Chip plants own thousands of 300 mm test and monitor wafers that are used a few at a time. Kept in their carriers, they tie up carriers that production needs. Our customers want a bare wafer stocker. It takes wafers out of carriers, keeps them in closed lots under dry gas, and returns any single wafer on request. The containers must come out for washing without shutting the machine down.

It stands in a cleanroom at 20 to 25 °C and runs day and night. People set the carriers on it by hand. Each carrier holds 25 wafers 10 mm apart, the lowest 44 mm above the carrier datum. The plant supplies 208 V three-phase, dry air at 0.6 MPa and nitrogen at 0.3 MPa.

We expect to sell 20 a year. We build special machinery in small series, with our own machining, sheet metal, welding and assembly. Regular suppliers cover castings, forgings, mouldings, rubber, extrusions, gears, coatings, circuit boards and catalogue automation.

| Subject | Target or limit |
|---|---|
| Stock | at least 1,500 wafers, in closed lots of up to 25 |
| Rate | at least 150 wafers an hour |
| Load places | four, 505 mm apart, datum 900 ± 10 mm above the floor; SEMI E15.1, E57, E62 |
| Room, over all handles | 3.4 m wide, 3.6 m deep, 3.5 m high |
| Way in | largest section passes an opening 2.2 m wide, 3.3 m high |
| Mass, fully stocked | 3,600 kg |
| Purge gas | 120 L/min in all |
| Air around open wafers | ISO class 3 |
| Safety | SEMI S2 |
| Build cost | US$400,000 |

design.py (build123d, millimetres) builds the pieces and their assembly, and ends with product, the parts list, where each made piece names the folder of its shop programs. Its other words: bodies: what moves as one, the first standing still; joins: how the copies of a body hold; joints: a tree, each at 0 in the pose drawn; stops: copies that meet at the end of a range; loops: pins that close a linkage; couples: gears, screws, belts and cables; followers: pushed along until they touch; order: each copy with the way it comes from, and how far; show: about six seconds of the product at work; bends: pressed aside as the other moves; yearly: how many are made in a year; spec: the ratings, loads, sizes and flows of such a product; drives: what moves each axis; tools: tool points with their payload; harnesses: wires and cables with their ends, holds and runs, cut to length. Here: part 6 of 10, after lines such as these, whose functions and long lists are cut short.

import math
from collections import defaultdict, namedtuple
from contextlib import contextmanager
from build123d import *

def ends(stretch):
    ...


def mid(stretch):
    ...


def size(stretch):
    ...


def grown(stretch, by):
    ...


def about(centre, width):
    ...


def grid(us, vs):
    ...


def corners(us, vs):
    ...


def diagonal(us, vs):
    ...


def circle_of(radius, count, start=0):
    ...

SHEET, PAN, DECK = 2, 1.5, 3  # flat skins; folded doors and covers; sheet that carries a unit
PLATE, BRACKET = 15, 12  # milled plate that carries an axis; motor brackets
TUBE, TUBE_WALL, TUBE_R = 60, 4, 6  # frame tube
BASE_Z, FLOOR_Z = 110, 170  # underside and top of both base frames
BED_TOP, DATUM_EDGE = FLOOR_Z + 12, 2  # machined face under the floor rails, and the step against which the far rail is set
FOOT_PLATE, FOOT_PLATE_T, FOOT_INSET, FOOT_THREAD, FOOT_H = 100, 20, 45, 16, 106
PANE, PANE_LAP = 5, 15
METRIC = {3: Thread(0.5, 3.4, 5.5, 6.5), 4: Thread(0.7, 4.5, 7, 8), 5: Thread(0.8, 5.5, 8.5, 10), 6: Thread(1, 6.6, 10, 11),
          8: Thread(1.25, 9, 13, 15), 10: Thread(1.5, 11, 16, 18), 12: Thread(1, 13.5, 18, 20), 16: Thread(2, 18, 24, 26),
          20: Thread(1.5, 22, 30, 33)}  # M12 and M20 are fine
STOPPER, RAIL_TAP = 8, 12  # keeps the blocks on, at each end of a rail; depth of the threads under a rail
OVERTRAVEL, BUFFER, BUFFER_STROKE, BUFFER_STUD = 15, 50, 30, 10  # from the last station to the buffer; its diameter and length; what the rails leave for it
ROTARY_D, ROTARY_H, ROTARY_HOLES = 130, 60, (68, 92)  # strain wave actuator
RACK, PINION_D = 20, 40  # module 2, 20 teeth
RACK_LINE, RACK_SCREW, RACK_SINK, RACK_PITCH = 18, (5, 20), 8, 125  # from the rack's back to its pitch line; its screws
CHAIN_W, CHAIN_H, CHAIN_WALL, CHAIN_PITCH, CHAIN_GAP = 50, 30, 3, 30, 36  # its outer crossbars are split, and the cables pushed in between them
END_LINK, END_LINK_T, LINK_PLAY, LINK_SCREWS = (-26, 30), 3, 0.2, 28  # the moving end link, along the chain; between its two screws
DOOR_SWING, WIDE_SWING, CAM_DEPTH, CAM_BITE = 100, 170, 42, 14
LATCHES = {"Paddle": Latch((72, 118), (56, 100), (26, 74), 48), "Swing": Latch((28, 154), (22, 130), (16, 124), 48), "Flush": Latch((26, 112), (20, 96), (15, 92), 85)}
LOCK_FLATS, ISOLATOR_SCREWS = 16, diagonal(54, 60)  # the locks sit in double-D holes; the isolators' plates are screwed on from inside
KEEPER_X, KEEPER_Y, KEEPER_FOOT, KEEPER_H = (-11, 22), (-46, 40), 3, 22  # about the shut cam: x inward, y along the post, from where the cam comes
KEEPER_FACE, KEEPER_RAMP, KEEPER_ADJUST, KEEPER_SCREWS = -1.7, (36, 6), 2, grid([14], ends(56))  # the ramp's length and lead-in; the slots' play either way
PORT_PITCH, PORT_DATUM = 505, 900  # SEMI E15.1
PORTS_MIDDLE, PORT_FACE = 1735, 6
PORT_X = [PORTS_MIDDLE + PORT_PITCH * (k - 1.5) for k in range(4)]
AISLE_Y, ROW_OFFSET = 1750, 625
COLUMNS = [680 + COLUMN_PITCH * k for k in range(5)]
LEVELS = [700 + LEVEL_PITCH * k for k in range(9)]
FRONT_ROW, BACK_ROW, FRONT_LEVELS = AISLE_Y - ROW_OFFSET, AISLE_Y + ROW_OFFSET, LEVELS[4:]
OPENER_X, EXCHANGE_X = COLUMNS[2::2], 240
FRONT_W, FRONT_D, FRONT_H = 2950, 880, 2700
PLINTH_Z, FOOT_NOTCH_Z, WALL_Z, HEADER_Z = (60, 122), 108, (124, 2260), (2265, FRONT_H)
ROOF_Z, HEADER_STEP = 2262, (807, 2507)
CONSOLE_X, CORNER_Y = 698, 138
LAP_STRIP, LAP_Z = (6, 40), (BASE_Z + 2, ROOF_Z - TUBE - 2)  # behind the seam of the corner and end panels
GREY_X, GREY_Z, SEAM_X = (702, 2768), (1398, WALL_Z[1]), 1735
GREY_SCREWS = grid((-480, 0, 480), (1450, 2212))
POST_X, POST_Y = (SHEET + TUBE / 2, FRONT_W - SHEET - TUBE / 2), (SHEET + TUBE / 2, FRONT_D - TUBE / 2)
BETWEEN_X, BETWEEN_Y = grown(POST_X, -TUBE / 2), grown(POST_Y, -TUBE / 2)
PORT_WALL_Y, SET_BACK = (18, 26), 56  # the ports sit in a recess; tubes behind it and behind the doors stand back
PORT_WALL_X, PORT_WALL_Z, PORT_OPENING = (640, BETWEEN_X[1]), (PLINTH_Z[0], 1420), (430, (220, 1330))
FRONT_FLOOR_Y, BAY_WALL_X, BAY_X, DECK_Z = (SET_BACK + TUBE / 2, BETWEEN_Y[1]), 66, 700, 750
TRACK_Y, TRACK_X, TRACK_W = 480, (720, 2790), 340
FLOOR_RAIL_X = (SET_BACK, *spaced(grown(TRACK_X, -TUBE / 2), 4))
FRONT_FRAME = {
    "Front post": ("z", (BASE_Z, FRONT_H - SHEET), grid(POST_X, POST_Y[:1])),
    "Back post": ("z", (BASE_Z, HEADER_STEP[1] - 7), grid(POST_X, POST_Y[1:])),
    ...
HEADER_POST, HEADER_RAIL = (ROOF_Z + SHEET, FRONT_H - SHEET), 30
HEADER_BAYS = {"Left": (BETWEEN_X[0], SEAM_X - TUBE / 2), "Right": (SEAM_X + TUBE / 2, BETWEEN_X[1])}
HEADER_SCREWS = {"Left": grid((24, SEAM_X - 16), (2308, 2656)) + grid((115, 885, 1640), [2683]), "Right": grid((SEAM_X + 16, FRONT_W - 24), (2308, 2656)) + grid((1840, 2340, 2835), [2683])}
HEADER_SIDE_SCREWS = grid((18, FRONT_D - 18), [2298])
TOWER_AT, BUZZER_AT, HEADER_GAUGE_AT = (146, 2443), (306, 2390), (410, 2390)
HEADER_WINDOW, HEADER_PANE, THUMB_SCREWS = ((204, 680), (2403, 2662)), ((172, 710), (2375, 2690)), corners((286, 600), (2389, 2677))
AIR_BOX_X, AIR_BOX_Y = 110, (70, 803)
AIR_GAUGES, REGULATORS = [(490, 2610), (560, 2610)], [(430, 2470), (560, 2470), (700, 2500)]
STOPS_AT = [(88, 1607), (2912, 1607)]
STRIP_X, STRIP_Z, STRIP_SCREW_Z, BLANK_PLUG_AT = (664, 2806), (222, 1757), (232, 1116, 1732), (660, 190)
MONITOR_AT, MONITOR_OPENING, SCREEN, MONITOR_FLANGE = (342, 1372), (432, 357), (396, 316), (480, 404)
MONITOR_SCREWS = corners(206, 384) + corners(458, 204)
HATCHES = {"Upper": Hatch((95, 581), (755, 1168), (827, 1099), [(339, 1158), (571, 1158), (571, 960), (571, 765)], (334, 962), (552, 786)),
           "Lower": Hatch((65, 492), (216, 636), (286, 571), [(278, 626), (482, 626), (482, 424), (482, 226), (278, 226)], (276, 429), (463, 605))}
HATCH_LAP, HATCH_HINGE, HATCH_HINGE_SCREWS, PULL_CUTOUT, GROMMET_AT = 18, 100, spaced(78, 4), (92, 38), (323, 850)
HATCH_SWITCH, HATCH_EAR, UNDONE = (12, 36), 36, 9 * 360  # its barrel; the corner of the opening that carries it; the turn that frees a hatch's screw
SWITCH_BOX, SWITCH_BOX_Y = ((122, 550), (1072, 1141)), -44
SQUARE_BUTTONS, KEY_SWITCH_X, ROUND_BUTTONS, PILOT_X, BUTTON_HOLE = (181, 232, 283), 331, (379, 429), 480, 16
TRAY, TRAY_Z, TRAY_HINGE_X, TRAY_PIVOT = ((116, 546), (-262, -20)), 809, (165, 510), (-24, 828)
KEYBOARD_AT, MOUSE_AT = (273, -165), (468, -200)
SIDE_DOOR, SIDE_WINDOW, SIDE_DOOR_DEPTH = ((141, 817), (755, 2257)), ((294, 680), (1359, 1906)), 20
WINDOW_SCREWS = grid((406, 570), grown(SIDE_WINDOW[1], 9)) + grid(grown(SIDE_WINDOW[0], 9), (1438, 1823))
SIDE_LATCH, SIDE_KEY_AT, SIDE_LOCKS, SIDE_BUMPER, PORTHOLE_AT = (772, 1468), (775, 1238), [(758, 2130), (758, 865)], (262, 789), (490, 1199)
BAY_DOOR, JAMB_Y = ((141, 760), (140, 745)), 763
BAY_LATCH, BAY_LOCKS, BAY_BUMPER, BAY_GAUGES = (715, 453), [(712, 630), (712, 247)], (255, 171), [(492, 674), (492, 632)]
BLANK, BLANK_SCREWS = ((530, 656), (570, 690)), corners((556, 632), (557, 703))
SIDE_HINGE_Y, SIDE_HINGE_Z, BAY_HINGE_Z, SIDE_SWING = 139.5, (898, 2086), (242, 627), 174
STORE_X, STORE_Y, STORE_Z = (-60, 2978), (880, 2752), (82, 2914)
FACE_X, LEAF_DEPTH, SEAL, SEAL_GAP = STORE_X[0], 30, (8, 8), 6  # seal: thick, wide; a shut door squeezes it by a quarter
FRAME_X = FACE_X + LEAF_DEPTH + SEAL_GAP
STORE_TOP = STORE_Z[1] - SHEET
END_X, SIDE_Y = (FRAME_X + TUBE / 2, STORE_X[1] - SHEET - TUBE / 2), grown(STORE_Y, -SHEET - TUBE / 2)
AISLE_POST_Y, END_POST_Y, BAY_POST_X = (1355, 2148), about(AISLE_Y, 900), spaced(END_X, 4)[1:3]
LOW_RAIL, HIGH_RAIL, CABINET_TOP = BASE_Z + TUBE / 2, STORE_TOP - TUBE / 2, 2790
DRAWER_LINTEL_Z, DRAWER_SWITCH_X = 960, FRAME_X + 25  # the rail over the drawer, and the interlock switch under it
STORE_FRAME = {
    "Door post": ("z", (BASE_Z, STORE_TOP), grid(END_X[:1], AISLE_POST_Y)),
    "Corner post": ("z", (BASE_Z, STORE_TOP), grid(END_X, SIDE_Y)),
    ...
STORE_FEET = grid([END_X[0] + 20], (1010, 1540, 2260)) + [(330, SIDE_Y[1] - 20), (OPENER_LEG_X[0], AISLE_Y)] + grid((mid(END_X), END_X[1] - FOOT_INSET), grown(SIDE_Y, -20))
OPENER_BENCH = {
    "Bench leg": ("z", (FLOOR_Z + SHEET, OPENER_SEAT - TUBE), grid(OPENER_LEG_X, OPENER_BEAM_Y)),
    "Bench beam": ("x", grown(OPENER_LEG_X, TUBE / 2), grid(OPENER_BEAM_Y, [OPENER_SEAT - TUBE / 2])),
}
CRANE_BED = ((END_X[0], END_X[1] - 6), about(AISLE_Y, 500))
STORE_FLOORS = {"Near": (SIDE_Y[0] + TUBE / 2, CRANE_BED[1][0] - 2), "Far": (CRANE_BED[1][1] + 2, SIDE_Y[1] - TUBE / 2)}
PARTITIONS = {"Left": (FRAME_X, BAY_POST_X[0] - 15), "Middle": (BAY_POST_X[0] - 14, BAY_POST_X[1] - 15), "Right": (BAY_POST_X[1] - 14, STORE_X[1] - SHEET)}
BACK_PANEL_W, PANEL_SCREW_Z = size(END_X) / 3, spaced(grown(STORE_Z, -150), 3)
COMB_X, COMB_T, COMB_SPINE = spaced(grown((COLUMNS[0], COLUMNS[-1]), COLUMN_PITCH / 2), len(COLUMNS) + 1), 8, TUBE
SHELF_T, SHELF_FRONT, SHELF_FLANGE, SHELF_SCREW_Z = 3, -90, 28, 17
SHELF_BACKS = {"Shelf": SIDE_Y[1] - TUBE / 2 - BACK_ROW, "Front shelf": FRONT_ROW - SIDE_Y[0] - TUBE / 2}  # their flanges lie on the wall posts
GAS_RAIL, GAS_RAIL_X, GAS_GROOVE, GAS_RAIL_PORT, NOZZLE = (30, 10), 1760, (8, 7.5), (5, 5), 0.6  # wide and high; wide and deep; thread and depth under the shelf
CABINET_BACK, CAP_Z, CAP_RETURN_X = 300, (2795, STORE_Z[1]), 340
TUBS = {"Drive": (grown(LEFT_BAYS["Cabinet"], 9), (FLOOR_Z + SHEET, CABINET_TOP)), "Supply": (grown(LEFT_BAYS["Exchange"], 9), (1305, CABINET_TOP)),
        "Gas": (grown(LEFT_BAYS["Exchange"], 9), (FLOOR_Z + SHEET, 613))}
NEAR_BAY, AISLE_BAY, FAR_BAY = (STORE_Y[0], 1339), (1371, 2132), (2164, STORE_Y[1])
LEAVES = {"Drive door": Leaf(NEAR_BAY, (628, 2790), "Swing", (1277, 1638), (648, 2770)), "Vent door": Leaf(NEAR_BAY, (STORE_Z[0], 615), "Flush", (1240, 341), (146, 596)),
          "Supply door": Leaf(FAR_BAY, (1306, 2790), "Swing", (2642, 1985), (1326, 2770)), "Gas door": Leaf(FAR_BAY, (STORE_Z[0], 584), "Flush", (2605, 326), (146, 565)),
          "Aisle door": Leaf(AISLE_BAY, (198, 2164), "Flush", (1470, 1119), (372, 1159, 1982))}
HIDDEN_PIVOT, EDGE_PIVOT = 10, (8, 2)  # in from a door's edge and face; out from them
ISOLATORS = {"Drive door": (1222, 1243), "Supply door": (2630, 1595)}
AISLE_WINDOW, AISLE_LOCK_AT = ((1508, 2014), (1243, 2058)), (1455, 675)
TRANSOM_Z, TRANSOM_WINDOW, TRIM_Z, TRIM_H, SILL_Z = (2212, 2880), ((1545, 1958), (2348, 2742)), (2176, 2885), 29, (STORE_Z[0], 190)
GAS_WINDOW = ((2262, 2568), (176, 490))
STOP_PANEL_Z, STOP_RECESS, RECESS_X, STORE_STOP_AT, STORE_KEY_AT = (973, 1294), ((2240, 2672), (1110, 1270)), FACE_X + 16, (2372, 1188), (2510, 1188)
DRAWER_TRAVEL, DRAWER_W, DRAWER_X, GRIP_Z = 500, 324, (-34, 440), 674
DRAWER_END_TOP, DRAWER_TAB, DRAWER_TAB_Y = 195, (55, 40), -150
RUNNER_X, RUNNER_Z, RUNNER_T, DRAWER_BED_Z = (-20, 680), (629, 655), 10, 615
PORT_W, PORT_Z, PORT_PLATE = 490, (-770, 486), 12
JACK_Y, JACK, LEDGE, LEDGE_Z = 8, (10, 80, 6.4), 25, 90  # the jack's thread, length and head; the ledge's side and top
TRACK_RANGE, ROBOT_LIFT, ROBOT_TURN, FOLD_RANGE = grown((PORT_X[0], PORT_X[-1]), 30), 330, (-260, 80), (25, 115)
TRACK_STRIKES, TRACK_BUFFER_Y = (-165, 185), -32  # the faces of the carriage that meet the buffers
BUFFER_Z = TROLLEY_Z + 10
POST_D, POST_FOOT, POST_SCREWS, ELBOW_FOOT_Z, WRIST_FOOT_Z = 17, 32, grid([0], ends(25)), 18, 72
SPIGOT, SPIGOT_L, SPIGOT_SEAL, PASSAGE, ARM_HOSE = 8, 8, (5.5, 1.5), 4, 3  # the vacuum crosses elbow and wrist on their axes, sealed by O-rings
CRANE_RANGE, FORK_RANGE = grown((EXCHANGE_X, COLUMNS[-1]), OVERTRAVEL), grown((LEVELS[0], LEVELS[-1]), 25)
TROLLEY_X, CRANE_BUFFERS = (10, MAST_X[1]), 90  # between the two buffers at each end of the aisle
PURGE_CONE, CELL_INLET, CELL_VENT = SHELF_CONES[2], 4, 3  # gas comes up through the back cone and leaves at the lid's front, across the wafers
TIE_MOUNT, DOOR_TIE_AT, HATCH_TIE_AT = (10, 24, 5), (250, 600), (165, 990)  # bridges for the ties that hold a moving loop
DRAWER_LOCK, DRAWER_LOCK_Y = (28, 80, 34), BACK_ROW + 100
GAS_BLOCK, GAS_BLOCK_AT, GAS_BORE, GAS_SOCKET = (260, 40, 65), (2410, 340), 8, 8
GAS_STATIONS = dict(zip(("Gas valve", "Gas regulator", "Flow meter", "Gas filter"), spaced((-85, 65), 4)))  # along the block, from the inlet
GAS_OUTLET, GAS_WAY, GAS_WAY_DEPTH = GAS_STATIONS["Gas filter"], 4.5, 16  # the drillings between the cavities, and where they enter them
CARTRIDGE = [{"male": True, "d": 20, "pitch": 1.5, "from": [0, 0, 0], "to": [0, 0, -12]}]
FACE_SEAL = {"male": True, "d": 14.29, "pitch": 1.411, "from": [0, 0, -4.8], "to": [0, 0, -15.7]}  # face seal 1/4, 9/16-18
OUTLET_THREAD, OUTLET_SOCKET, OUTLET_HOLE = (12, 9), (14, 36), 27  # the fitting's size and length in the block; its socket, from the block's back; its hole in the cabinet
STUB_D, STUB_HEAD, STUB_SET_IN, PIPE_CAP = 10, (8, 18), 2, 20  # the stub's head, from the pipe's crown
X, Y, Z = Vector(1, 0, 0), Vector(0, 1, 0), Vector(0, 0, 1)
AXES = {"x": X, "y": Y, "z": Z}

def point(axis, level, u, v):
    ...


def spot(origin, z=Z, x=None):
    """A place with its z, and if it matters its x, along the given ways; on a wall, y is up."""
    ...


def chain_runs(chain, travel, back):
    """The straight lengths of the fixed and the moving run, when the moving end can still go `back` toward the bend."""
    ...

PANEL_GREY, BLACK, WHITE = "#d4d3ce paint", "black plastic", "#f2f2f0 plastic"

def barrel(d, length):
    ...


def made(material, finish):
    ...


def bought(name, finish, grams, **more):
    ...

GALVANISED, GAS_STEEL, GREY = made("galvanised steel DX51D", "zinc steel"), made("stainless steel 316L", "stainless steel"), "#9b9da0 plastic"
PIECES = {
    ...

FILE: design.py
    "Port manifold": bought("manifold of two 5/3 closed-centre double solenoid valves (one on a sandwich regulator, fixed at 0.18 MPa), a 5/2 spring-return valve "
                            "and a vacuum ejector with check valve, release valve and vacuum switch, 4 mm push-in ports, 24 V 0.4 W each", "#c9c9c4 plastic", 420),
    "Port board": made("FR4", "#1d5c34 plastic"),
    "Gas block": {**GAS_STEEL, "threads": [*({**CARTRIDGE[0], "male": False, "from": [x, 0, GAS_BLOCK[2]], "to": [x, 0, GAS_BLOCK[2] - 14]} for x in GAS_STATIONS.values()),
                                           {**barrel(*OUTLET_THREAD)[0], "male": False, "from": [GAS_OUTLET, 0, 0], "to": [GAS_OUTLET, 0, OUTLET_THREAD[1] + 2]}]},
    "Gas valve": bought("cartridge solenoid valve M20 x 1.5, 316L, normally shut, 24 V 6 W", BLACK, 260, threads=CARTRIDGE),
    "Gas regulator": bought("cartridge pressure regulator M20 x 1.5, 316L, 20 to 200 kPa", "steel", 420, threads=CARTRIDGE),
    "Flow meter": bought("cartridge flow sensor M20 x 1.5, 316L, 200 L/min, 24 V 1 W", WHITE, 150, threads=CARTRIDGE),
    "Gas filter": bought("cartridge gas filter M20 x 1.5, 316L, 0.003 micron", "steel", 240, threads=CARTRIDGE),
    "Inlet pipe": GAS_STEEL,
    "Inlet fitting": bought("face seal 1/4 male weld connector, 316L", "steel", 30, material="stainless steel 316L", threads=[FACE_SEAL]),
    "Supply nut": bought("face seal 1/4 female nut with gasket and weld gland, for the factory's line", "steel", 32, threads=[{**FACE_SEAL, "male": False, "from": [0, 0, -12], "to": [0, 0, 0]}]),
    "Outlet fitting": bought("twin-ferrule male connector M12 x 1 to 12 mm tube, 316L, with O-ring", "steel", 85, threads=barrel(*OUTLET_THREAD)),
    "Purge pipe": GAS_STEEL,
    "Front purge pipe": GAS_STEEL,
    "Pipe stub": GAS_STEEL,
    "Pipe cap": bought("butt-weld tube cap 12 x 1, 316L, electropolished", "steel", 7, material="stainless steel 316L"),
    "Pipe clip": bought("half saddle pipe clip 12.7, polypropylene", WHITE, 2),
    "Button screw M3x8": {"bought": "ISO7380 M3x8"},
    "Button screw M4x4": {"bought": "ISO7380 M4x4"},
    "Button screw M4x5": {"bought": "ISO7380 M4x5"},
    "Button screw M4x6": {"bought": "ISO7380 M4x6"},
    "Button screw M4x8": {"bought": "ISO7380 M4x8"},
    "Button screw M4x10": {"bought": "ISO7380 M4x10"},
    "Button screw M4x40": {"bought": "ISO7380 M4x40"},
    "Cap screw M3x12": {"bought": "ISO4762 M3x12"},
    "Cap screw M3x16": {"bought": "ISO4762 M3x16"},
    "Cap screw M3x20": {"bought": "ISO4762 M3x20"},
    "Cap screw M4x12": {"bought": "ISO4762 M4x12"},
    "Cap screw M4x20": {"bought": "ISO4762 M4x20"},
    "Cap screw M4x25": {"bought": "ISO4762 M4x25"},
    "Cap screw M4x50": {"bought": "ISO4762 M4x50"},
    "Cap screw M5x8": {"bought": "ISO4762 M5x8"},
    "Cap screw M5x12": {"bought": "ISO4762 M5x12"},
    "Cap screw M5x16": {"bought": "ISO4762 M5x16"},
    "Cap screw M5x20": {"bought": "ISO4762 M5x20"},
    "Cap screw M5x25": {"bought": "ISO4762 M5x25"},
    "Cap screw M5x35": {"bought": "ISO4762 M5x35"},
    "Cap screw M6x20": {"bought": "ISO4762 M6x20"},
    "Cap screw M6x25": {"bought": "ISO4762 M6x25"},
    "Cap screw M6x30": {"bought": "ISO4762 M6x30"},
    "Cap screw M8x20": {"bought": "ISO4762 M8x20"},
    "Cap screw M8x30": {"bought": "ISO4762 M8x30"},
    "Cap screw M10x50": {"bought": "ISO4762 M10x50"},
}


# ==================== Layout, in the order of assembly ====================

Drilling = namedtuple("Drilling", "kind at way d depth")  # kind: clear, counterbore or tap; in the piece's coordinates
Screw = namedtuple("Screw", "kind at way d length grip")
PLACES, HOLES, BODY_OF = defaultdict(list), defaultdict(list), {}
# These bought units are ordered with their fixing screws, which are one solid with them
OWN_SCREWS = {name: {} for name in ("Key slide body", "Valve manifold", "Port manifold", "Breaker", "Mains filter", "Servo amplifier", "Top-hat rail", "Regulator", "Fan case", "Computer",
                                    "Pipe clip", "Track chain", "Travel chain", "Mast chain", "Door switch", "Tray hinge foot")}
JOINS, JOINTS, STOPS, LOOPS, COUPLES, FOLLOWERS, DRIVES, TOOLS, HARNESSES = [], [], [], [], [], [], [], [], []
BENCHES = [[]]  # the order of assembly, and above it the groups that are being built aside
MEMBERS, CHAIN_RUNS, EARTH_SCREWS = {}, {}, {}  # the room that each frame tube takes; the straight runs of each energy chain; a screw for each housing


def piece_of(copy):
    return copy.rpartition("-")[0]


def where(copy):
    return PLACES[piece_of(copy)][int(copy.rpartition("-")[2]) - 1]


def numbers(vector):
    return tuple(round(v, 5) + 0.0 for v in vector)


def position(at, local=(0, 0, 0)):
    return (at * Pos(Vector(local))).position


def direction(at, local=Z):
    return position(at, local) - at.position


def place(name, at, body="frame"):
    PLACES[name].append(at)
    copy = f"{name}-{len(PLACES[name])}"
    BODY_OF[copy] = body
    return copy


def step(copies, *moves):
    """A step of the assembly; the moves lead from the place outward."""
    way = {"from": numbers(moves[0].normalized()), "travel": round(moves[0].length)} if len(moves) == 1 else {"path": [numbers(m) for m in moves]} if moves else {}
    BENCHES[-1].append({"put": list(copies), **way})


def put(name, at, *moves, body="frame"):
    copy = place(name, at, body)
    step([copy], *moves)
    return copy


def attach(name, places, host, how, *moves):
    """Copies that are joined to one host and go on in one step."""
    copies = [place(name, at, BODY_OF[host]) for at in places]
    JOINS.extend([copy, host, how] for copy in copies)
    step(copies, *(moves or [direction(places[0]) * 80]))
    return copies


def unit(parts, at, *moves):
    """The parts of one bought unit, {piece: body}, which share an origin and go in together."""
    copies = [place(name, at, body) for name, body in parts.items()]
    step(copies, *moves)
    return copies


@contextmanager
def bench(name, *moves):
    """What is put inside is built aside and then brought in as one."""
    BENCHES.append([])
    yield
    steps = BENCHES.pop()
    BENCHES[-1].append({"group": name, "steps": steps})
    step([f"@{name}"], *moves)


def in_piece(copy, at, way):
    own = where(copy).inverse()
    return numbers(position(own, at)), numbers(direction(own, way))


def drill(copy, kind, at, way, d, depth):
    hole = Drilling(kind, *in_piece(copy, at, way), d, round(depth, 2))
    if hole not in HOLES[piece_of(copy)]:
        HOLES[piece_of(copy)].append(hole)


def fasten(screw, through, into, frame, way, level, points, grip, sink=0, tap=None, via=()):
    """Screws driven along a way ("-z") of the frame, from the face at that level, through `grip` of the first copies into a tapped one.
    "M4x8" is a cap screw and "B4x8" a button head; sink is the depth of a counterbore, tap that of the thread, via the further way out."""
    d, length = map(int, screw[1:].split("x"))
    kind, inward, screws = "Button" if screw[0] == "B" else "Cap", direction(frame, AXES[way[1]] * int(way[0] + "1")), []
    for u, v in points:
        mouth = position(frame, point(way[1], level, u, v))
        if through and piece_of(through[0]) in OWN_SCREWS:
            seat = in_piece(through[0], mouth + inward * sink, inward)
            own, fitted = OWN_SCREWS[piece_of(through[0])], Screw(kind, *seat, d, length, grip - sink)
            own[seat] = min(fitted, own.get(seat, fitted))  # its thread reaches up to the shortest grip
        else:
            screws.append(place(f"{kind} screw M{screw[1:]}", spot(mouth + inward * sink, -inward), BODY_OF[into]))
            for copy in through:
                drill(copy, "clear", mouth, inward, METRIC[d].clearance, grip)
        if sink:
            drill(through[0], "counterbore", mouth, inward, METRIC[d].counterbore, sink)
        past_tip = 1 if "bought" in PIECES[piece_of(into)] else 2 * METRIC[d].pitch
        drill(into, "tap", mouth + inward * grip, inward, d, tap or length + sink - grip + past_tip)
    if screws:
        step(screws, -inward * (length + sink + 5), *via)
    return screws


def screw_in(name, places, host, wall):
    """Units whose threaded barrel goes through a wall."""
    for at in places:
        drill(host, "tap", at.position, direction(at, -Z), PIECES[name]["threads"][0]["d"], wall)
    step([place(name, at, BODY_OF[host]) for at in places], direction(places[0]) * 80)


def joint(name, kind, on, moves, at, axis, travel=None, stops=None, **more):
    """A joint along or about an axis of the place `at`; stops: the two copies that meet at both of its ends."""
    JOINTS.append({"name": name, "type": kind, "on": on, "moves": moves, "at": numbers(at.position), "axis": numbers(direction(at, axis)),
                   **({"range": list(travel)} if travel else {}), **more})
    STOPS.extend({"joint": name, "at": end, "between": list(stops)} for end in (travel if stops else ()))


def drive(name, by, rated, peak, speed, brake=False):
    DRIVES.append({"joint": name, "by": list(by), "rated": rated, "peak": peak, "speed": speed, "brake": brake})


def tap_for(copy, base, depth=RAIL_TAP):
    """The base's threads under a rail or a rack."""
    for thread in PIECES[piece_of(copy)]["threads"]:
        drill(base, "tap", position(where(copy), thread["from"]), direction(where(copy), -Z), thread["d"], depth)


def fit_guide(name, run, at, back, base, body, *way_out, tap=RAIL_TAP):
    """A rail along x of `at`, screwed to its base. The blocks stand about `at`, and can go `back` from there."""
    rail = place(f"{name} rail", at * Pos(-back - (run.spread + run.guide.block_l) / 2 - STOPPER, 0, 0), BODY_OF[base])
    blocks = [place(f"{name} block", at * Pos(x, 0, 0), body) for x in sorted(set(ends(run.spread)))]
    step([rail, *blocks], *(way_out or [direction(at) * 50]))
    tap_for(rail, base, tap)
    return rail, blocks


def fasten_to_blocks(screw, through, blocks, guide, grip, sink=0):
    """Four screws into a lone block, two into each of several."""
    for block in blocks:
        fasten(screw, through, block, where(block), "-z", guide.height + grip, (corners if len(blocks) == 1 else diagonal)(guide.along, guide.across), grip, sink)


def fasten_motor(screw, bracket, case, motor, grip, sink=0):
    """Small servos have two flange holes, larger ones four."""
    fasten(screw, [bracket], case, where(case), "-z", grip, (diagonal if motor.flange < 50 else corners)(motor.holes, motor.holes), grip, sink)


def fit_spindle(name, axis_name, at, nut_at, fixed, moving, lead, *moves):
    """A motor with its ball screw along z of `at`, and the nut on the moving body."""
    rotor = f"{axis_name} screw"
    case, screw, nut = place(f"{name} motor", at, fixed), place(f"{name} screw", at, rotor), place(f"{name} nut", nut_at, moving)
    step([case, screw, nut], *moves)
    joint(rotor, "hinge", fixed, rotor, at, Z)
    COUPLES.append({"follows": rotor, "drive": axis_name, "ratio": -360 / lead, "between": [screw, nut], "unit": True})
    return case, screw, nut


def fasten_nut(screw, copy, nut, into):
    fasten(screw, [copy], into, where(copy), "-z", nut.collar, grid([0], ends(nut.circle)), nut.collar, tap=15)


def fit_slide(name, slide, at, base, screw, grip, axis_name, force, speed, way=50):
    """A guided slide along x of `at`, screwed from behind its base; its table is a body of the axis's name."""
    body, table = unit({f"{name} body": BODY_OF[base], f"{name} table": axis_name}, at, direction(at) * way)
    fasten(screw, [base], body, at, "+z", -grip, [(10, 0), (slide.length - 10, 0)], grip)
    joint(axis_name, "slide", BODY_OF[base], axis_name, at * Pos(slide.length / 2, 0, slide.height / 2), X, (0, slide.stroke), (table, body))
    drive(axis_name, (body, table), force, force, speed)
    return table


def fit_bearing(name, at, shaft, housing, way):
    inner, outer = unit({f"{name} inner": BODY_OF[shaft], f"{name} outer": BODY_OF[housing]}, at, way * 80)
    JOINS.extend([[inner, shaft, "press"], [outer, housing, "press"]])


def fit_post(name, at, arm, screw, sink, under, foot, top, draw_screw, tip, draw_sink):
    """A vacuum post in a link's floor, with its O-ring. The draw screw in the link's tip tensions the belt to 60 N a strand; two screws from below then clamp the post."""
    post = put(name, at, Z * 80, body=BODY_OF[arm])
    fasten(screw, [], post, at, "+z", under + sink, POST_SCREWS, foot[0] - under - sink, tap=10)
    fasten(draw_screw, [arm], post, at, "-x", tip, [(0, mid(foot))], tip - POST_FOOT / 2, draw_sink)
    put("Spigot seal", at * Pos(0, 0, top + SPIGOT_L / 2), Z * 20, body=BODY_OF[arm])
    return post


def fit_set_screw(into, at, sunk, depth, away=Z):
    """Its top lies at `at`, sunk so far in a thread of that depth."""
    put("Set screw", at, direction(at) * (depth + 1), away * 60, body=BODY_OF[into])
    drill(into, "tap", position(at, Z * sunk), direction(at, -Z), 4, depth)


def fit_rotary(axis_name, plate, at, travel, speed):
    """A strain wave actuator, screwed on from under its plate."""
    case, output = unit({"Rotary case": BODY_OF[plate], "Rotary output": axis_name}, at, Z * 200)
    fasten("M5x16", [plate], case, at, "+z", -PLATE, corners(*ROTARY_HOLES), PLATE, 6)
    joint(axis_name, "hinge", BODY_OF[plate], axis_name, at, Z, travel)
    drive(axis_name, (case, output), 20, 39, speed)
    return output


def fit_track(name, axis_name, run, at, stretch, gauge, pinion_at, bed, ahead=0):
    """Two floor rails and a rack for a carriage that stands at `at` and runs over that stretch of x."""
    blocks = []
    for y in ends(gauge):
        block_at = at * Pos(ahead, y, BED_TOP)
        blocks += fit_guide(name, run, block_at, at.position.X - stretch[0] + BUFFER_STROKE, bed, axis_name, Z * 50, X * 3000)[1]
    joint(axis_name, "slide", "frame", axis_name, block_at, X, [x - at.position.X for x in stretch])
    rack_y = at.position.Y + pinion_at[1] + math.copysign(PINION_D + RACK_LINE, pinion_at[1]) / 2
    rack = put(f"{name} rack", Pos(mid(stretch) + pinion_at[0], rack_y, BED_TOP), Z * 50)
    tap_for(rack, bed)
    return blocks, rack


def fit_buffers(stretch, strikes, y, blocks):
    """Just beyond each end of a carriage's range. blocks: for each end, the piece that carries the buffer and the copy that it is welded to."""
    for x, strike, way, (name, host) in zip(stretch, strikes, (X, -X), blocks):
        at = spot(Vector(x + strike, y, BUFFER_Z) - way * (BUFFER + 0.5), way)
        block, = attach(name, [at], host, "weld", Z * 50)
        screw_in("Buffer", [at], block, BRACKET)


def fit_travel_drive(name, pinion_name, motor, screw, plate, at, grip, rack, force):
    """A gear motor that stands on a carriage's plate, its pinion in the rack below."""
    axis_name = BODY_OF[plate]
    rotor, flange = f"{axis_name} pinion", spot(at.position, -Z)
    case, wheel = unit({name: axis_name, pinion_name: rotor}, flange, Z * 80)
    fasten_motor(screw, plate, case, motor, grip)
    joint(rotor, "hinge", axis_name, rotor, at, Z)
    COUPLES.append({"follows": rotor, "drive": axis_name, "ratio": math.copysign(360 / (math.pi * PINION_D), where(rack).position.Y - at.position.Y), "between": [wheel, rack], "unit": True})
    drive(axis_name, (case, wheel), force, 3 * force, 1200)


def fit_chain(name, chain, moving_end, travel, back, base, carriage):
    """`moving_end` has x away from the bend and z away from the base."""
    fixed, moving = CHAIN_RUNS[name] = chain_runs(chain, travel, back)
    at = moving_end * Pos(-moving, 0, -chain.radius)
    copy = place(f"{name} chain", at, BODY_OF[base])
    step([copy, place(f"{name} end link", moving_end, carriage)], direction(at) * 60)
    fasten("B4x8", [copy], base, at, "-z", CHAIN_WALL - chain.radius - CHAIN_H / 2, grid(about(fixed - CHAIN_PITCH / 2, 18), [0]), CHAIN_WALL)


def fit_floor_chain(name, chain, at, stretch, end, floor, carriage):
    fit_chain(name, chain, at * Pos(*end, FLOOR_Z + SHEET + CHAIN_H / 2 + 2 * chain.radius), size(stretch), at.position.X - stretch[0], floor, carriage)


def fasten_end_link(name):
    link = f"{name} end link-1"
    fasten("B4x6", [f"{name} bracket-1"], link, where(link), "-z", CHAIN_H / 2 + LINK_PLAY + END_LINK_T + DECK, grid([END_LINK[0] / 2], ends(LINK_SCREWS)), DECK)


def fit_chain_bracket(name, carriage, x, y):
    bracket = put(f"{name} bracket", where(carriage), Z * 50, body=BODY_OF[carriage])
    fasten("M5x12", [bracket], carriage, where(carriage), "-z", DECK, grid(about(x, 40), [y]), DECK)


MACHINE = Location()


def on_front(x, z, y=0):
    return spot((x, y, z), -Y)


def on_left(y, z, x=0):
    return spot((x, y, z), -X)


def weld_to_frame(copy, room, to=""):
    """Welds a copy to each frame tube, or only to each "post" or "rail", on which a face of that room lies."""
    for member, other in MEMBERS.items():
        laps = sorted(min(ends(a)[1], ends(b)[1]) - max(ends(a)[0], ends(b)[0]) for a, b in zip(room, other))
        if to in member and abs(laps[0]) < 0.01 and laps[1] > TUBE_R:
            JOINS.append([copy, member, "weld"])


def weld_frame(members):
    """Tubes, {piece: (axis, stretch, middles)}, each welded to those that it meets."""
    for name, (axis, stretch, middles) in members.items():
        for u, v in middles:
            room = list(zip(point(axis, stretch[0], u - TUBE / 2, v - TUBE / 2), point(axis, stretch[1], u + TUBE / 2, v + TUBE / 2)))
            copy = put(name, spot(point(axis, stretch[0], u, v), AXES[axis]), (Y if axis == "z" else Z) * 20)
            weld_to_frame(copy, room)
            MEMBERS[copy] = room


def weld_on(name, xs, ys, zs, *moves, to=""):
    """A piece that is welded to the frame where it takes this room, whose lowest corner is its origin."""
    copy = put(name, Pos(ends(xs)[0], ends(ys)[0], ends(zs)[0]), *moves)
    weld_to_frame(copy, (xs, ys, zs), to)
    return copy


def member_at(x, y, z):
    return next(copy for copy, room in MEMBERS.items() if all(a <= v <= b for v, (a, b) in zip((x, y, z), room)))


def screw_to_frame(panel, way, level, points):
    for u, v in points:
        behind = point(way[1], level + int(way[0] + "1") * (SHEET + 1), u, v)
        fasten("B4x8", [panel], member_at(*behind), MACHINE, way, level, [(u, v)], SHEET, tap=TUBE_WALL + 1)


def fit_feet(places):
    for x, y in places:
        plate = put("Foot plate", Pos(x, y, BASE_Z), -Z * 80)
        weld_to_frame(plate, (about(x, FOOT_PLATE), about(y, FOOT_PLATE), (BASE_Z - FOOT_PLATE_T, BASE_Z)))
        drill(plate, "tap", (x, y, BASE_Z - FOOT_PLATE_T), Z, FOOT_THREAD, FOOT_PLATE_T)
        put("Levelling foot", Pos(x, y, 0), -Z * 80)


def fit_stop(at, panel):
    attach("Stop guard", [at], panel, "glue")
    attach("Stop button", [at * Pos(0, 0, 2)], panel, "snap")


def fit_door_switch(kind, face, at, toward, out, post=None):
    """The keeper that takes a latch's cam, and the interlock switch, on the post that lies `toward` from the latch."""
    seat = spot(Vector(face + CAM_DEPTH, *at) + toward * LATCHES[kind].reach, -toward, X)
    put("Keeper", seat, direction(seat, Y) * 80, -toward * 30, out)
    switch = put("Door switch", seat, -toward * 10, direction(seat, Y) * 80, -toward * 20, out)
    fasten("M4x25", [switch], post or member_at(*position(seat, (12, 0, -1))), seat, "-z", 22, KEEPER_SCREWS, 22, 2)


def fit_latch(kind, face, at, toward, door, cam=None):
    name, seat = f"{BODY_OF[door]} latch", spot((face, *at), -X, toward)
    body, lever = unit({f"{kind} latch body": BODY_OF[door], f"{kind} latch lever": name}, seat, -X * 60)
    JOINS.append([body, door, "snap"])
    attach(cam or ("Long cam" if kind == "Flush" else "Short cam"), [seat], lever, "press", X * 12, -toward * 30, X * 100)
    joint(name, "hinge", BODY_OF[door], name, seat, Z, (0, 90), holds_by="hand")


def hang(name, x, y, z, axis=Z, swing=DOOR_SWING):
    joint(name, "hinge", "frame", name, Pos(x, y, z), axis, (0, swing), holds_by="hand", after={f"{name} latch": 90})


def opens_after(door, catch, turn):
    next(item for item in JOINTS if item["name"] == door)["after"][catch] = turn


def fasten_hatch(name, hatch, console):
    """A hatch is a guard: it takes a key to undo its screws, and its switch then takes the torque off the drives."""
    switch = put("Hatch switch", on_front(*hatch.switch), Y * 10, Z * (DECK_Z + 100 - hatch.switch[1]), Y * 900)
    drill(console, "tap", where(switch).position, Y, HATCH_SWITCH[0], SHEET)
    for n, (x, z) in enumerate(hatch.screws, 1):
        body = f"{name} screw {n}"
        screw = put("Button screw M4x8", on_front(x, z, -SHEET), -Y * 15, body=body)
        drill(console, "tap", (x, 0, z), Y, 4, SHEET)
        joint(body, "screw", "frame", body, where(screw), Z, (0, UNDONE), pitch=METRIC[4].pitch, comes_out=True)
        opens_after(name, body, UNDONE)


def fit_locks(door, face, places, toward, cam, turn=90):
    """Key locks, whose cams catch behind the frame that lies `toward` from them."""
    for n, at in enumerate(places, 1):
        name, seat = f"{BODY_OF[door]} lock {n}", spot((face, *at), -X, toward)
        housing, plug = unit({"Cam lock": BODY_OF[door], "Lock plug": name}, seat, -X * 60)
        JOINS.append([housing, door, "snap"])
        attach(cam, [seat], plug, "press", X * 12, -toward * 45, X * 100)
        joint(name, "hinge", BODY_OF[door], name, seat, Z, ends((0, turn)), holds_by=[housing, plug])
        opens_after(BODY_OF[door], name, turn)


def fit_isolator(door, at):
    """The grip's slotted hub turns the breaker's square shaft, and draws off it as the door opens."""
    name, shaft = f"{BODY_OF[door]} isolator", next(copy for copy, body in BODY_OF.items() if body == f"{BODY_OF[door]} breaker")
    plate, grip = unit({"Isolator handle": BODY_OF[door], "Isolator grip": name}, at, -X * 80)
    fasten("B4x8", [door], plate, at, "+z", -PAN, ISOLATOR_SCREWS, PAN)
    joint(name, "hinge", BODY_OF[door], name, at, Z, (0, 90), holds_by=[plate, grip])
    FOLLOWERS.append({"joint": BODY_OF[shaft], "between": [shaft, grip], "pushed": True})

def lay_out_front_weldment():
    """Frame, floor, roof and fixed skins: MIG welded, the sheets stitched, then coated as one."""
    weld_frame(FRONT_FRAME)
    fit_feet(corners(grown(POST_X, -FOOT_INSET), grown(POST_Y, -FOOT_INSET)) + grid(FLOOR_RAIL_X[2:4], [TRACK_Y]))
    wall = weld_on("Port wall", PORT_WALL_X, PORT_WALL_Y, PORT_WALL_Z, -Y * 100)
    ledge, = attach("Port ledge", [Pos(PORTS_MIDDLE, PORT_WALL_Y[0] - LEDGE / 2, LEDGE_Z)], wall, "weld", -Y * 50)
    for x in PORT_X:
        drill(ledge, "tap", (x, JACK_Y, LEDGE_Z), -Z, JACK[0], LEDGE)
    step([place("Port jack", spot((x, JACK_Y, PORT_DATUM + PORT_Z[0] - JACK[1]), -Z)) for x in PORT_X], -Z * JACK[1])
    bed = weld_on("Track bed", TRACK_X, about(TRACK_Y, TRACK_W), (FLOOR_Z, BED_TOP), Y * 700)
    floor = weld_on("Front floor", (SET_BACK, BETWEEN_X[1]), FRONT_FLOOR_Y, (FLOOR_Z, FLOOR_Z + SHEET), Z * 30, X * 3000)
    fit_buffers(TRACK_RANGE, TRACK_STRIKES, TRACK_Y + TRACK_BUFFER_Y, [("Buffer block", bed)] * 2)
    attach("Bay deck", [Pos(BAY_X, FRONT_FLOOR_Y[0], DECK_Z)], floor, "weld", -X * 750)
    roof = weld_on("Front roof", grown(POST_X, TUBE / 2), grown(POST_Y, TUBE / 2), (ROOF_Z, ROOF_Z + SHEET), Z * 500)
    weld_frame({"Header post": ("z", HEADER_POST, [(SEAM_X, POST_Y[0])])})
    JOINS.append(["Header post-1", roof, "weld"])
    for side, xs in HEADER_BAYS.items():
        room = (xs, (SHEET, SHEET + HEADER_RAIL), (HEADER_POST[1] - HEADER_RAIL, HEADER_POST[1]))
        rail = put(f"{side} header rail", spot((xs[0], mid(room[1]), mid(room[2])), X), Z * 50)
        weld_to_frame(rail, room)
        MEMBERS[rail] = room
    attach("Air box", [Pos(AIR_BOX_X, AIR_BOX_Y[0], ROOF_Z + SHEET)], roof, "weld", -X * 150)
    weld_on("Plinth", (0, SHEET), (0, FRONT_D), (PLINTH_Z[0], BAY_DOOR[1][0]), Vector(-100, -100, 0))
    console = weld_on("Console panel", (0, CONSOLE_X), (0, SHEET), WALL_Z, -Y * 200)
    corner = weld_on("Corner panel", (GREY_X[1], FRONT_W), (0, SHEET), WALL_Z, -Y * 200)
    JOINS.extend([panel, wall, "weld"] for panel in (console, corner))
    attach("Lap strip", [Pos(FRONT_W - SHEET, CORNER_Y + 5, LAP_Z[0])], corner, "weld", Y * 50, X * 100)
    for y, way in ((SHEET, Y), (SHEET + TUBE, -Y)):
        drill("Front post-2", "clear", (STOPS_AT[1][0], y, STOPS_AT[1][1]), way, 25, TUBE_WALL)
    weld_on("Door jamb", (0, SHEET), (JAMB_Y, FRONT_D), (BAY_DOOR[1][0], WALL_Z[1]), -X * 100)
    weld_on("Header end panel", (FRONT_W - SHEET, FRONT_W), (0, FRONT_D), HEADER_Z, X * 100, to="post")


def lay_out_front_leaves():
    """Doors and hatches are hung before the coat, as their hinges are welded on."""
    for name, leaf, heights, swing in (("Side door", SIDE_DOOR, SIDE_HINGE_Z, SIDE_SWING), ("Bay door", BAY_DOOR, BAY_HINGE_Z, DOOR_SWING)):
        door = put(name, Pos(0, leaf[0][0], leaf[1][0]), -X * 100, body=name.lower())
        for z in heights:
            pin, socket = unit({"Flag hinge pin": "frame", "Flag hinge socket": name.lower()}, on_left(SIDE_HINGE_Y, z, -7), -X * 50)
            JOINS.extend([[pin, "Console panel-1", "weld"], [socket, door, "weld"]])
        hang(name.lower(), -7, SIDE_HINGE_Y, heights[0], swing=swing)
    for side, hatch in HATCHES.items():
        name, leaves = f"{side.lower()} hatch", []
        for z in hatch.hinges:
            foot, leaf = unit({"Hatch hinge foot": "frame", "Hatch hinge leaf": name}, on_front(hatch.xs[0] - 5, z, -4), -Y * 50)
            JOINS.append([foot, "Console panel-1", "weld"])
            leaves.append(leaf)
        door = put(f"{side} hatch", Pos(hatch.xs[0], 0, hatch.zs[0]), -Y * 50, body=name)
        for leaf in leaves:
            fasten("B4x5", [door], leaf, where(leaf), "-z", -SHEET, grid([11], HATCH_HINGE_SCREWS), SHEET, tap=3)
        joint(name, "hinge", "frame", name, where(leaves[0]), -Y, (0, DOOR_SWING), holds_by="hand", after={})
    attach("Switch box", [Pos(mid(SWITCH_BOX[0]), SWITCH_BOX_Y, mid(SWITCH_BOX[1]))], "Upper hatch-1", "weld", -Y * 50)
    for leaf, at in (("Bay door-1", spot((PAN, *DOOR_TIE_AT), X)), ("Upper hatch-1", spot(point("y", 0, *HATCH_TIE_AT), Y))):
        attach("Tie bridge", [at], leaf, "weld", direction(at) * 120, Y * 800)


def lay_out_console():
    console, hatch, box = "Console panel-1", "Upper hatch-1", "Switch box-1"
    at = on_front(*MONITOR_AT)
    bezel, monitor = (put(name, at, Y * 900) for name in ("Monitor bezel", "Monitor"))
    fasten("B4x10", [console, bezel], monitor, at, "-z", 0, MONITOR_SCREWS, 2 * SHEET)
    for panel, stop, x in zip((console, "Corner panel-1"), STOPS_AT, STRIP_X):
        fit_stop(on_front(*stop), panel)
        strip = put("Cover strip", on_front(x, STRIP_Z[0]), -Y * 50)
        fasten("B4x8", [strip], panel, MACHINE, "+y", -PAN, grid([x], STRIP_SCREW_Z), PAN)
    attach("Blank plug", [on_front(*BLANK_PLUG_AT)], console, "snap")
    for side, leaf in HATCHES.items():
        fasten_hatch(f"{side.lower()} hatch", leaf, console)
        attach("Flush pull", [on_front(*leaf.pull, -SHEET)], f"{side} hatch-1", "snap")
    attach("Grommet", [on_front(*GROMMET_AT, -SHEET)], hatch, "snap")
    plate = put("Switch plate", where(box), -Y * 50, body="upper hatch")
    fasten("B3x8", [plate], box, MACHINE, "+y", SWITCH_BOX_Y - PAN, corners(grown(SWITCH_BOX[0], -15), grown(SWITCH_BOX[1], -15)), PAN)
    for name, xs in {"Power button": SQUARE_BUTTONS[:1], "Square button": SQUARE_BUTTONS[1:], "Key switch": [KEY_SWITCH_X], "Round button": ROUND_BUTTONS}.items():
        attach(name, [on_front(x, mid(SWITCH_BOX[1]), SWITCH_BOX_Y - PAN) for x in xs], box, "snap")
    hinges = [unit({"Tray hinge foot": "upper hatch", "Tray hinge arm": "tray"}, Pos(x, *TRAY_PIVOT), -Y * 80) for x in TRAY_HINGE_X]
    tray = put("Tray", Pos(mid(TRAY[0]), mid(TRAY[1]), TRAY_Z), -Y * 100, body="tray")
    for foot, arm in hinges:
        fasten("B4x8", [foot], hatch, where(foot), "+y", -SHEET - TRAY_PIVOT[0] - 3, grid(ends(26), [38]), 3)
        fasten("B4x8", [tray], arm, where(arm), "+z", TRAY_Z - TRAY_PIVOT[1] - PAN, grid([0], (-32, -12)), PAN)
    joint("tray", "hinge", "upper hatch", "tray", where(hinges[0][0]), -X, (0, 90), holds_by=hinges[0])
    attach("Keyboard", [Pos(*KEYBOARD_AT, TRAY_Z)], tray, "glue")  # adhesive pads
    attach("Mouse", [Pos(*MOUSE_AT, TRAY_Z)], tray, "rests")


def lay_out_side_doors():
    door, bay = "Side door-1", "Bay door-1"
    at = Pos(PAN, mid(SIDE_WINDOW[0]), mid(SIDE_WINDOW[1]))
    pane, frame = (put(name, at, X * 3000, body="side door") for name in ("Side pane", "Pane frame"))
    fasten("B4x10", [door, pane], frame, MACHINE, "+x", 0, WINDOW_SCREWS, PAN + PANE)
    cover = put("Porthole cover", on_left(*PORTHOLE_AT), -X * 50, body="side door")
    fasten("B3x8", [cover], door, where(cover), "-z", SHEET, circle_of(34, 3, 90), SHEET)
    attach("Key cap", [on_left(*SIDE_KEY_AT)], door, "snap")
    blank = put("Blank plate", Pos(PAN, mid(BLANK[0]), mid(BLANK[1])), Vector(200, 0, -100), Y * 500, body="bay door")
    fasten("B4x8", [bay], blank, MACHINE, "+x", 0, BLANK_SCREWS, PAN)
    attach("Pressure gauge", [on_left(*at) for at in BAY_GAUGES], bay, "snap")
    fit_locks(door, 0, SIDE_LOCKS, Y, "Side lock cam")
    fit_locks(bay, 0, BAY_LOCKS, Y, "Long cam", -90)
    for leaf, latch, bumper, post in ((door, SIDE_LATCH, SIDE_BUMPER, None), (bay, BAY_LATCH, BAY_BUMPER, "Door jamb-1")):
        attach("Door bumper", [on_left(*bumper)], leaf, "snap")
        fit_latch("Paddle", 0, latch, Y, leaf)
        fit_door_switch("Paddle", 0, latch, Y, X * 100, post)


def lay_out_front_panels():
    box = "Air box-1"
    attach("Pressure gauge", [on_left(*at, AIR_BOX_X) for at in AIR_GAUGES], box, "snap", -X * 150)
    for y, z in REGULATORS:
        regulator = put("Regulator", on_left(y, z, AIR_BOX_X), -X * 150)
        fasten("B4x8", [regulator], box, where(regulator), "-z", 3, diagonal(58, 25), 3)
    for x in about(SEAM_X, size(GREY_X) / 2):
        panel = put("Grey panel", on_front(x, GREY_Z[0]), -Y * 100)
        screw_to_frame(panel, "+y", 0, [(x + u, z) for u, z in GREY_SCREWS])
    with bench("header panel", -Y * 100):
        panel = put("Left header panel", Pos(0, 0, HEADER_Z[0]))
        tower = put("Signal tower", on_front(*TOWER_AT), -Y * 50)
        fasten("B4x10", [panel], tower, where(tower), "+z", -SHEET, grid([0], ends(200)), SHEET)
        attach("Buzzer", [on_front(*BUZZER_AT)], panel, "snap")
        attach("Pressure gauge", [on_front(*HEADER_GAUGE_AT)], panel, "snap")
    put("Right header panel", Pos(SEAM_X, 0, HEADER_Z[0]), -Y * 100)
    for side, points in HEADER_SCREWS.items():
        screw_to_frame(f"{side} header panel-1", "+y", 0, points)
    panel = put("Header window panel", Pos(0, 0, HEADER_Z[0]), -X * 100)
    screw_to_frame(panel, "+x", 0, HEADER_SIDE_SCREWS)
    pane = put("Header pane", Pos(0, mid(HEADER_PANE[0]), mid(HEADER_PANE[1])), -X * 100)
    for y, z in THUMB_SCREWS:
        put("Thumb screw", on_left(y, z, -PANE), -X * 100)
        drill(pane, "clear", (-PANE, y, z), X, METRIC[4].clearance, PANE)
        drill(panel, "tap", (0, y, z), X, 4, SHEET)
    panel = put("End panel", Pos(FRONT_W, CORNER_Y, FOOT_NOTCH_Z), X * 100)
    screw_to_frame(panel, "-x", FRONT_W, grid(POST_Y[1:], (200, 1200, 2150)))
    fasten("B4x8", [panel], "Lap strip-1", MACHINE, "-x", FRONT_W, grid([CORNER_Y + 15], (550, 1800)), SHEET, tap=LAP_STRIP[0])


def lay_out_store_weldment():
    """Frame, rack combs, cabinets and fixed skins: MIG welded, the sheets stitched, then coated as one."""
    weld_frame(STORE_FRAME)
    fit_feet(STORE_FEET)
    crane_bed = weld_on("Crane bed", *CRANE_BED, (FLOOR_Z, BED_TOP), X * 3000)
    for side, ys in STORE_FLOORS.items():
        weld_on(f"{side} floor", grown(END_X, -TUBE / 2), ys, (FLOOR_Z, FLOOR_Z + SHEET), Z * 30, Y * (AISLE_Y - mid(ys)), X * 3000)
    for y in ends(CRANE_BUFFERS):
        fit_buffers(CRANE_RANGE, TROLLEY_X, AISLE_Y + y, [("Buffer block", crane_bed), ("Tall buffer block", member_at(END_X[1], AISLE_Y, LOW_RAIL))])
    weld_frame(OPENER_BENCH)
    JOINS.extend([leg, "Near floor-1", "weld"] for leg in MEMBERS if piece_of(leg) == "Bench leg")
    for name, y, way in (("Back comb", SIDE_Y[1], Y), ("Front comb", SIDE_Y[0], -Y)):
        for x in COMB_X:
            spine = (about(x, COMB_T), about(y, COMB_SPINE), (FLOOR_Z, STORE_TOP - TUBE))
            MEMBERS[weld_on(name, *spine, way * 500)] = spine
    for name, (ys, zs) in TUBS.items():
        cabinet = weld_on(f"{name} tub", (FRAME_X + TUBE, CABINET_BACK), ys, zs, X * 100, to="post")
        levels = (zs[0] - SHEET, zs[1]) if name == "Supply" else zs[1:]
        attach("Narrow lid" if name == "Drive" else "Wide lid", [Pos(FRAME_X + TUBE, mid(ys), z) for z in levels], cabinet, "weld", X * 100)
    bed = weld_on("Drawer bed", RUNNER_X, about(BACK_ROW, DRAWER_W), (DRAWER_BED_Z, RUNNER_Z[1]), -X * 750)
    JOINS.append([bed, "Wide lid-3", "weld"])
    for side, xs in PARTITIONS.items():
        weld_on(f"{side} partition", xs, (STORE_Y[0], STORE_Y[0] + SHEET), STORE_Z, -Y * 100)
    for angle, xs in ((0, (FRAME_X, mid(END_X))), (180, (mid(END_X), STORE_X[1]))):
        roof = put("Store roof", Pos(mid(END_X), mid(STORE_Y), STORE_TOP) * Rot(0, 0, angle), Z * 100)
        weld_to_frame(roof, (xs, STORE_Y, (STORE_TOP, STORE_Z[1])))
    skins = [("Near cap", NEAR_BAY, CAP_Z), ("Far cap", FAR_BAY, CAP_Z), ("Transom", AISLE_BAY, TRANSOM_Z), ("Aisle sill", AISLE_BAY, SILL_Z), ("Stop panel", FAR_BAY, STOP_PANEL_Z)]
    for name, ys, zs in skins + [("Aisle trim", AISLE_BAY, (z, z + TRIM_H)) for z in TRIM_Z]:
        weld_on(name, (FACE_X, FRAME_X), ys, zs, -X * 100, to="rail" if name == "Aisle trim" else "post")
    attach("Stop recess", [Pos(RECESS_X, mid(STOP_RECESS[0]), mid(STOP_RECESS[1]))], "Stop panel-1", "weld", X * 200)
    for name, x, turn in (("Back corner panel", END_X[0] + BACK_PANEL_W / 2, 0), ("Back panel", mid(END_X), 0), ("Back corner panel", END_X[1] - BACK_PANEL_W / 2, 180)):
        panel = put(name, spot((x, STORE_Y[1] - SHEET, mid(STORE_Z)), Y) * Rot(0, 0, turn), Y * 100)
        weld_to_frame(panel, (about(x, BACK_PANEL_W - 2), (STORE_Y[1] - SHEET, STORE_Y[1]), STORE_Z))
    weld_on("Far end panel", (STORE_X[1] - SHEET, STORE_X[1]), (END_POST_Y[1] + 1, STORE_Y[1]), STORE_Z, X * 100)


def lay_out_aisle_door():
    leaf, body = LEAVES["Aisle door"], "aisle door"
    x, y = FACE_X - EDGE_PIVOT[1], leaf.ys[1] + EDGE_PIVOT[0]
    fit_seal("Aisle door")
    door = put("Aisle door", Pos(FACE_X, leaf.ys[0], leaf.zs[0]), -X * 100, body=body)
    for z in leaf.hinges:
        pin, socket = unit({"Edge hinge pin": "frame", "Edge hinge socket": body}, on_left(y, z, x), -X * 60)
        JOINS.extend([[pin, member_at(FRAME_X, y, z), "weld"], [socket, door, "weld"]])  # before the coat and the seal; the door is hung on the pins
    hang(body, x, y, leaf.hinges[0], -Z, WIDE_SWING)
    fit_pane("Transom pane", TRANSOM_WINDOW, "Transom-1")
    fit_pane("Aisle pane", AISLE_WINDOW, door)
    fit_locks(door, FACE_X, [AISLE_LOCK_AT], -Y, "Aisle lock cam")
    fit_latch(leaf.latch, FACE_X, leaf.latch_at, -Y, door, "Escape cam")
    fit_door_switch(leaf.latch, FACE_X, leaf.latch_at, -Y, X * 100)


def fit_seal(name):
    leaf = LEAVES[name]
    attach(f"{name} seal", [on_left(mid(leaf.ys), leaf.zs[1], FRAME_X)], member_at(FRAME_X, leaf.ys[1] - 4, mid(leaf.zs)), "glue")


def fit_pane(name, window, host):
    attach(name, [on_left(mid(window[0]), mid(window[1]), FACE_X + PAN)], host, "glue", X * 120)  # acrylic foam tape


def shelf_places():
    """Each shelf place, with y away from the aisle."""
    return [Pos(x, BACK_ROW, z) for z in LEVELS for x in COLUMNS] + [Pos(x, FRONT_ROW, z) * Rot(0, 0, 180) for z in FRONT_LEVELS for x in COLUMNS]


def lay_out_shelves():
    """Each lies on six arms and is screwed to two wall posts, which brace the rack along the aisle."""
    for n, at in enumerate(shelf_places()[len(COLUMNS) // 2::len(COLUMNS)], 1):
        back, level = at.position.Y > AISLE_Y, at.position.Z
        name = "Shelf" if back else "Front shelf"
        with bench(f"shelf {n}", Z * 15, direction(at, -Y) * ROW_OFFSET, X * 2600):
            shelf = put(name, at)
            rail, = attach("Gas rail", [Pos(position(at, (*PURGE_CONE, -SHELF_T)))], shelf, "glue", -Z * 30)
        for x in BAY_POST_X:
            fasten("M5x8", [shelf], member_at(x, SIDE_Y[back], level), MACHINE, "+y" if back else "-y", position(at, Y * (SHELF_BACKS[name] - SHELF_T)).Y,
                   [(x, level + SHELF_SCREW_Z)], SHELF_T, tap=TUBE_WALL + 1)
        inlet = end(rail, "fitting", (-GAS_RAIL_X / 2, 0, -GAS_RAIL_PORT[1]), -X)
        drill(rail, "tap", inlet["at"], X, GAS_RAIL_PORT[0], 11)
        jumper(f"Shelf gas {n}", f"@shelf {n}", end(f"Pipe stub-{n}", "fitting", Z * STUB_HEAD[1], Z), inlet, [255 if back else 125], {**hose("from", "to"), "kind": "PFA hose 4x2.6"})


def drawer_lintel():
    return member_at(END_X[0], BACK_ROW, DRAWER_LINTEL_Z)


def lay_out_drawer():
    cheeks = [spot((mid(RUNNER_X), BACK_ROW - way.Y * (DRAWER_W / 2 + RUNNER_T), mid(RUNNER_Z)), way, X) for way in (Y, -Y)]
    seat = spot((DRAWER_SWITCH_X, BACK_ROW + DRAWER_TAB_Y, DRAWER_LINTEL_Z - TUBE / 2 + KEEPER_FOOT), -Z, -X)
    switch = put("Door switch", seat, -Z * 30, -X * 150)
    fasten("M4x25", [switch], drawer_lintel(), seat, "-z", 22, KEEPER_SCREWS, 22 - KEEPER_FOOT, 2)
    with bench("drawer", -X * 750):
        drawer = put("Drawer", Pos(EXCHANGE_X, BACK_ROW, LEVELS[0]), body="drawer")
        plate, _ = attach("Drawer end", [Pos(x, BACK_ROW, LEVELS[0]) for x in (DRAWER_X[0] - SHEET, DRAWER_X[1])], drawer, "weld")
        attach("Drawer front", [Pos(FACE_X, BACK_ROW, GRIP_Z)], plate, "weld", -X * 50)
        runners = [unit({"Runner channel": "frame", "Runner bar": "drawer"}, at, direction(at) * -50) for at in cheeks]
        for _, bar in runners:
            fasten("B4x6", [drawer], bar, where(bar), "-z", RUNNER_T + SHEET, grid((-300, 70), [0]), SHEET)
    for channel, _ in runners:
        fasten("B4x4", ["Drawer bed-1"], channel, where(channel), "+z", -SHEET, grid((-230, 320), [0]), SHEET, tap=2.1)
    lock = put("Drawer lock", Pos(DRAWER_X[1] + SHEET, DRAWER_LOCK_Y, DRAWER_BED_Z + SHEET), X * 260, -Y * ROW_OFFSET)
    fasten("B4x10", ["Drawer bed-1"], lock, where(lock), "+z", -SHEET, grid([DRAWER_LOCK[0] / 2], ends(60)), SHEET)
    joint("drawer", "slide", "frame", "drawer", cheeks[0], -X, (0, DRAWER_TRAVEL), holds_by=runners[0])


def lay_out_cabinet_door(name):
    leaf, body, blocks = LEAVES[name], name.lower(), []
    x, y = FACE_X + HIDDEN_PIVOT, leaf.ys[0] + HIDDEN_PIVOT
    for z in leaf.hinges:
        neck, block = unit({"Hidden hinge neck": "frame", "Hidden hinge block": body}, on_left(y, z, x), -X * 60)
        JOINS.append([neck, member_at(FRAME_X, y + 31, z), "weld"])
        blocks.append(block)
    hang(body, x, y, leaf.hinges[0])
    if name in ISOLATORS:
        fit_seal(name)
    with bench(body, -Y * CAM_BITE, -X * 150):
        door = put(name, Pos(FACE_X, leaf.ys[0], leaf.zs[0]), body=body)
        fit_latch(leaf.latch, FACE_X, leaf.latch_at, Y, door)
        if name == "Gas door":
            fit_pane("Gas pane", GAS_WINDOW, door)
        if name in ISOLATORS:
            fit_isolator(door, on_left(*ISOLATORS[name], FACE_X))
    JOINS.extend([block, door, "weld"] for block in blocks)  # before the coat; the door is hung by the hinges' pins
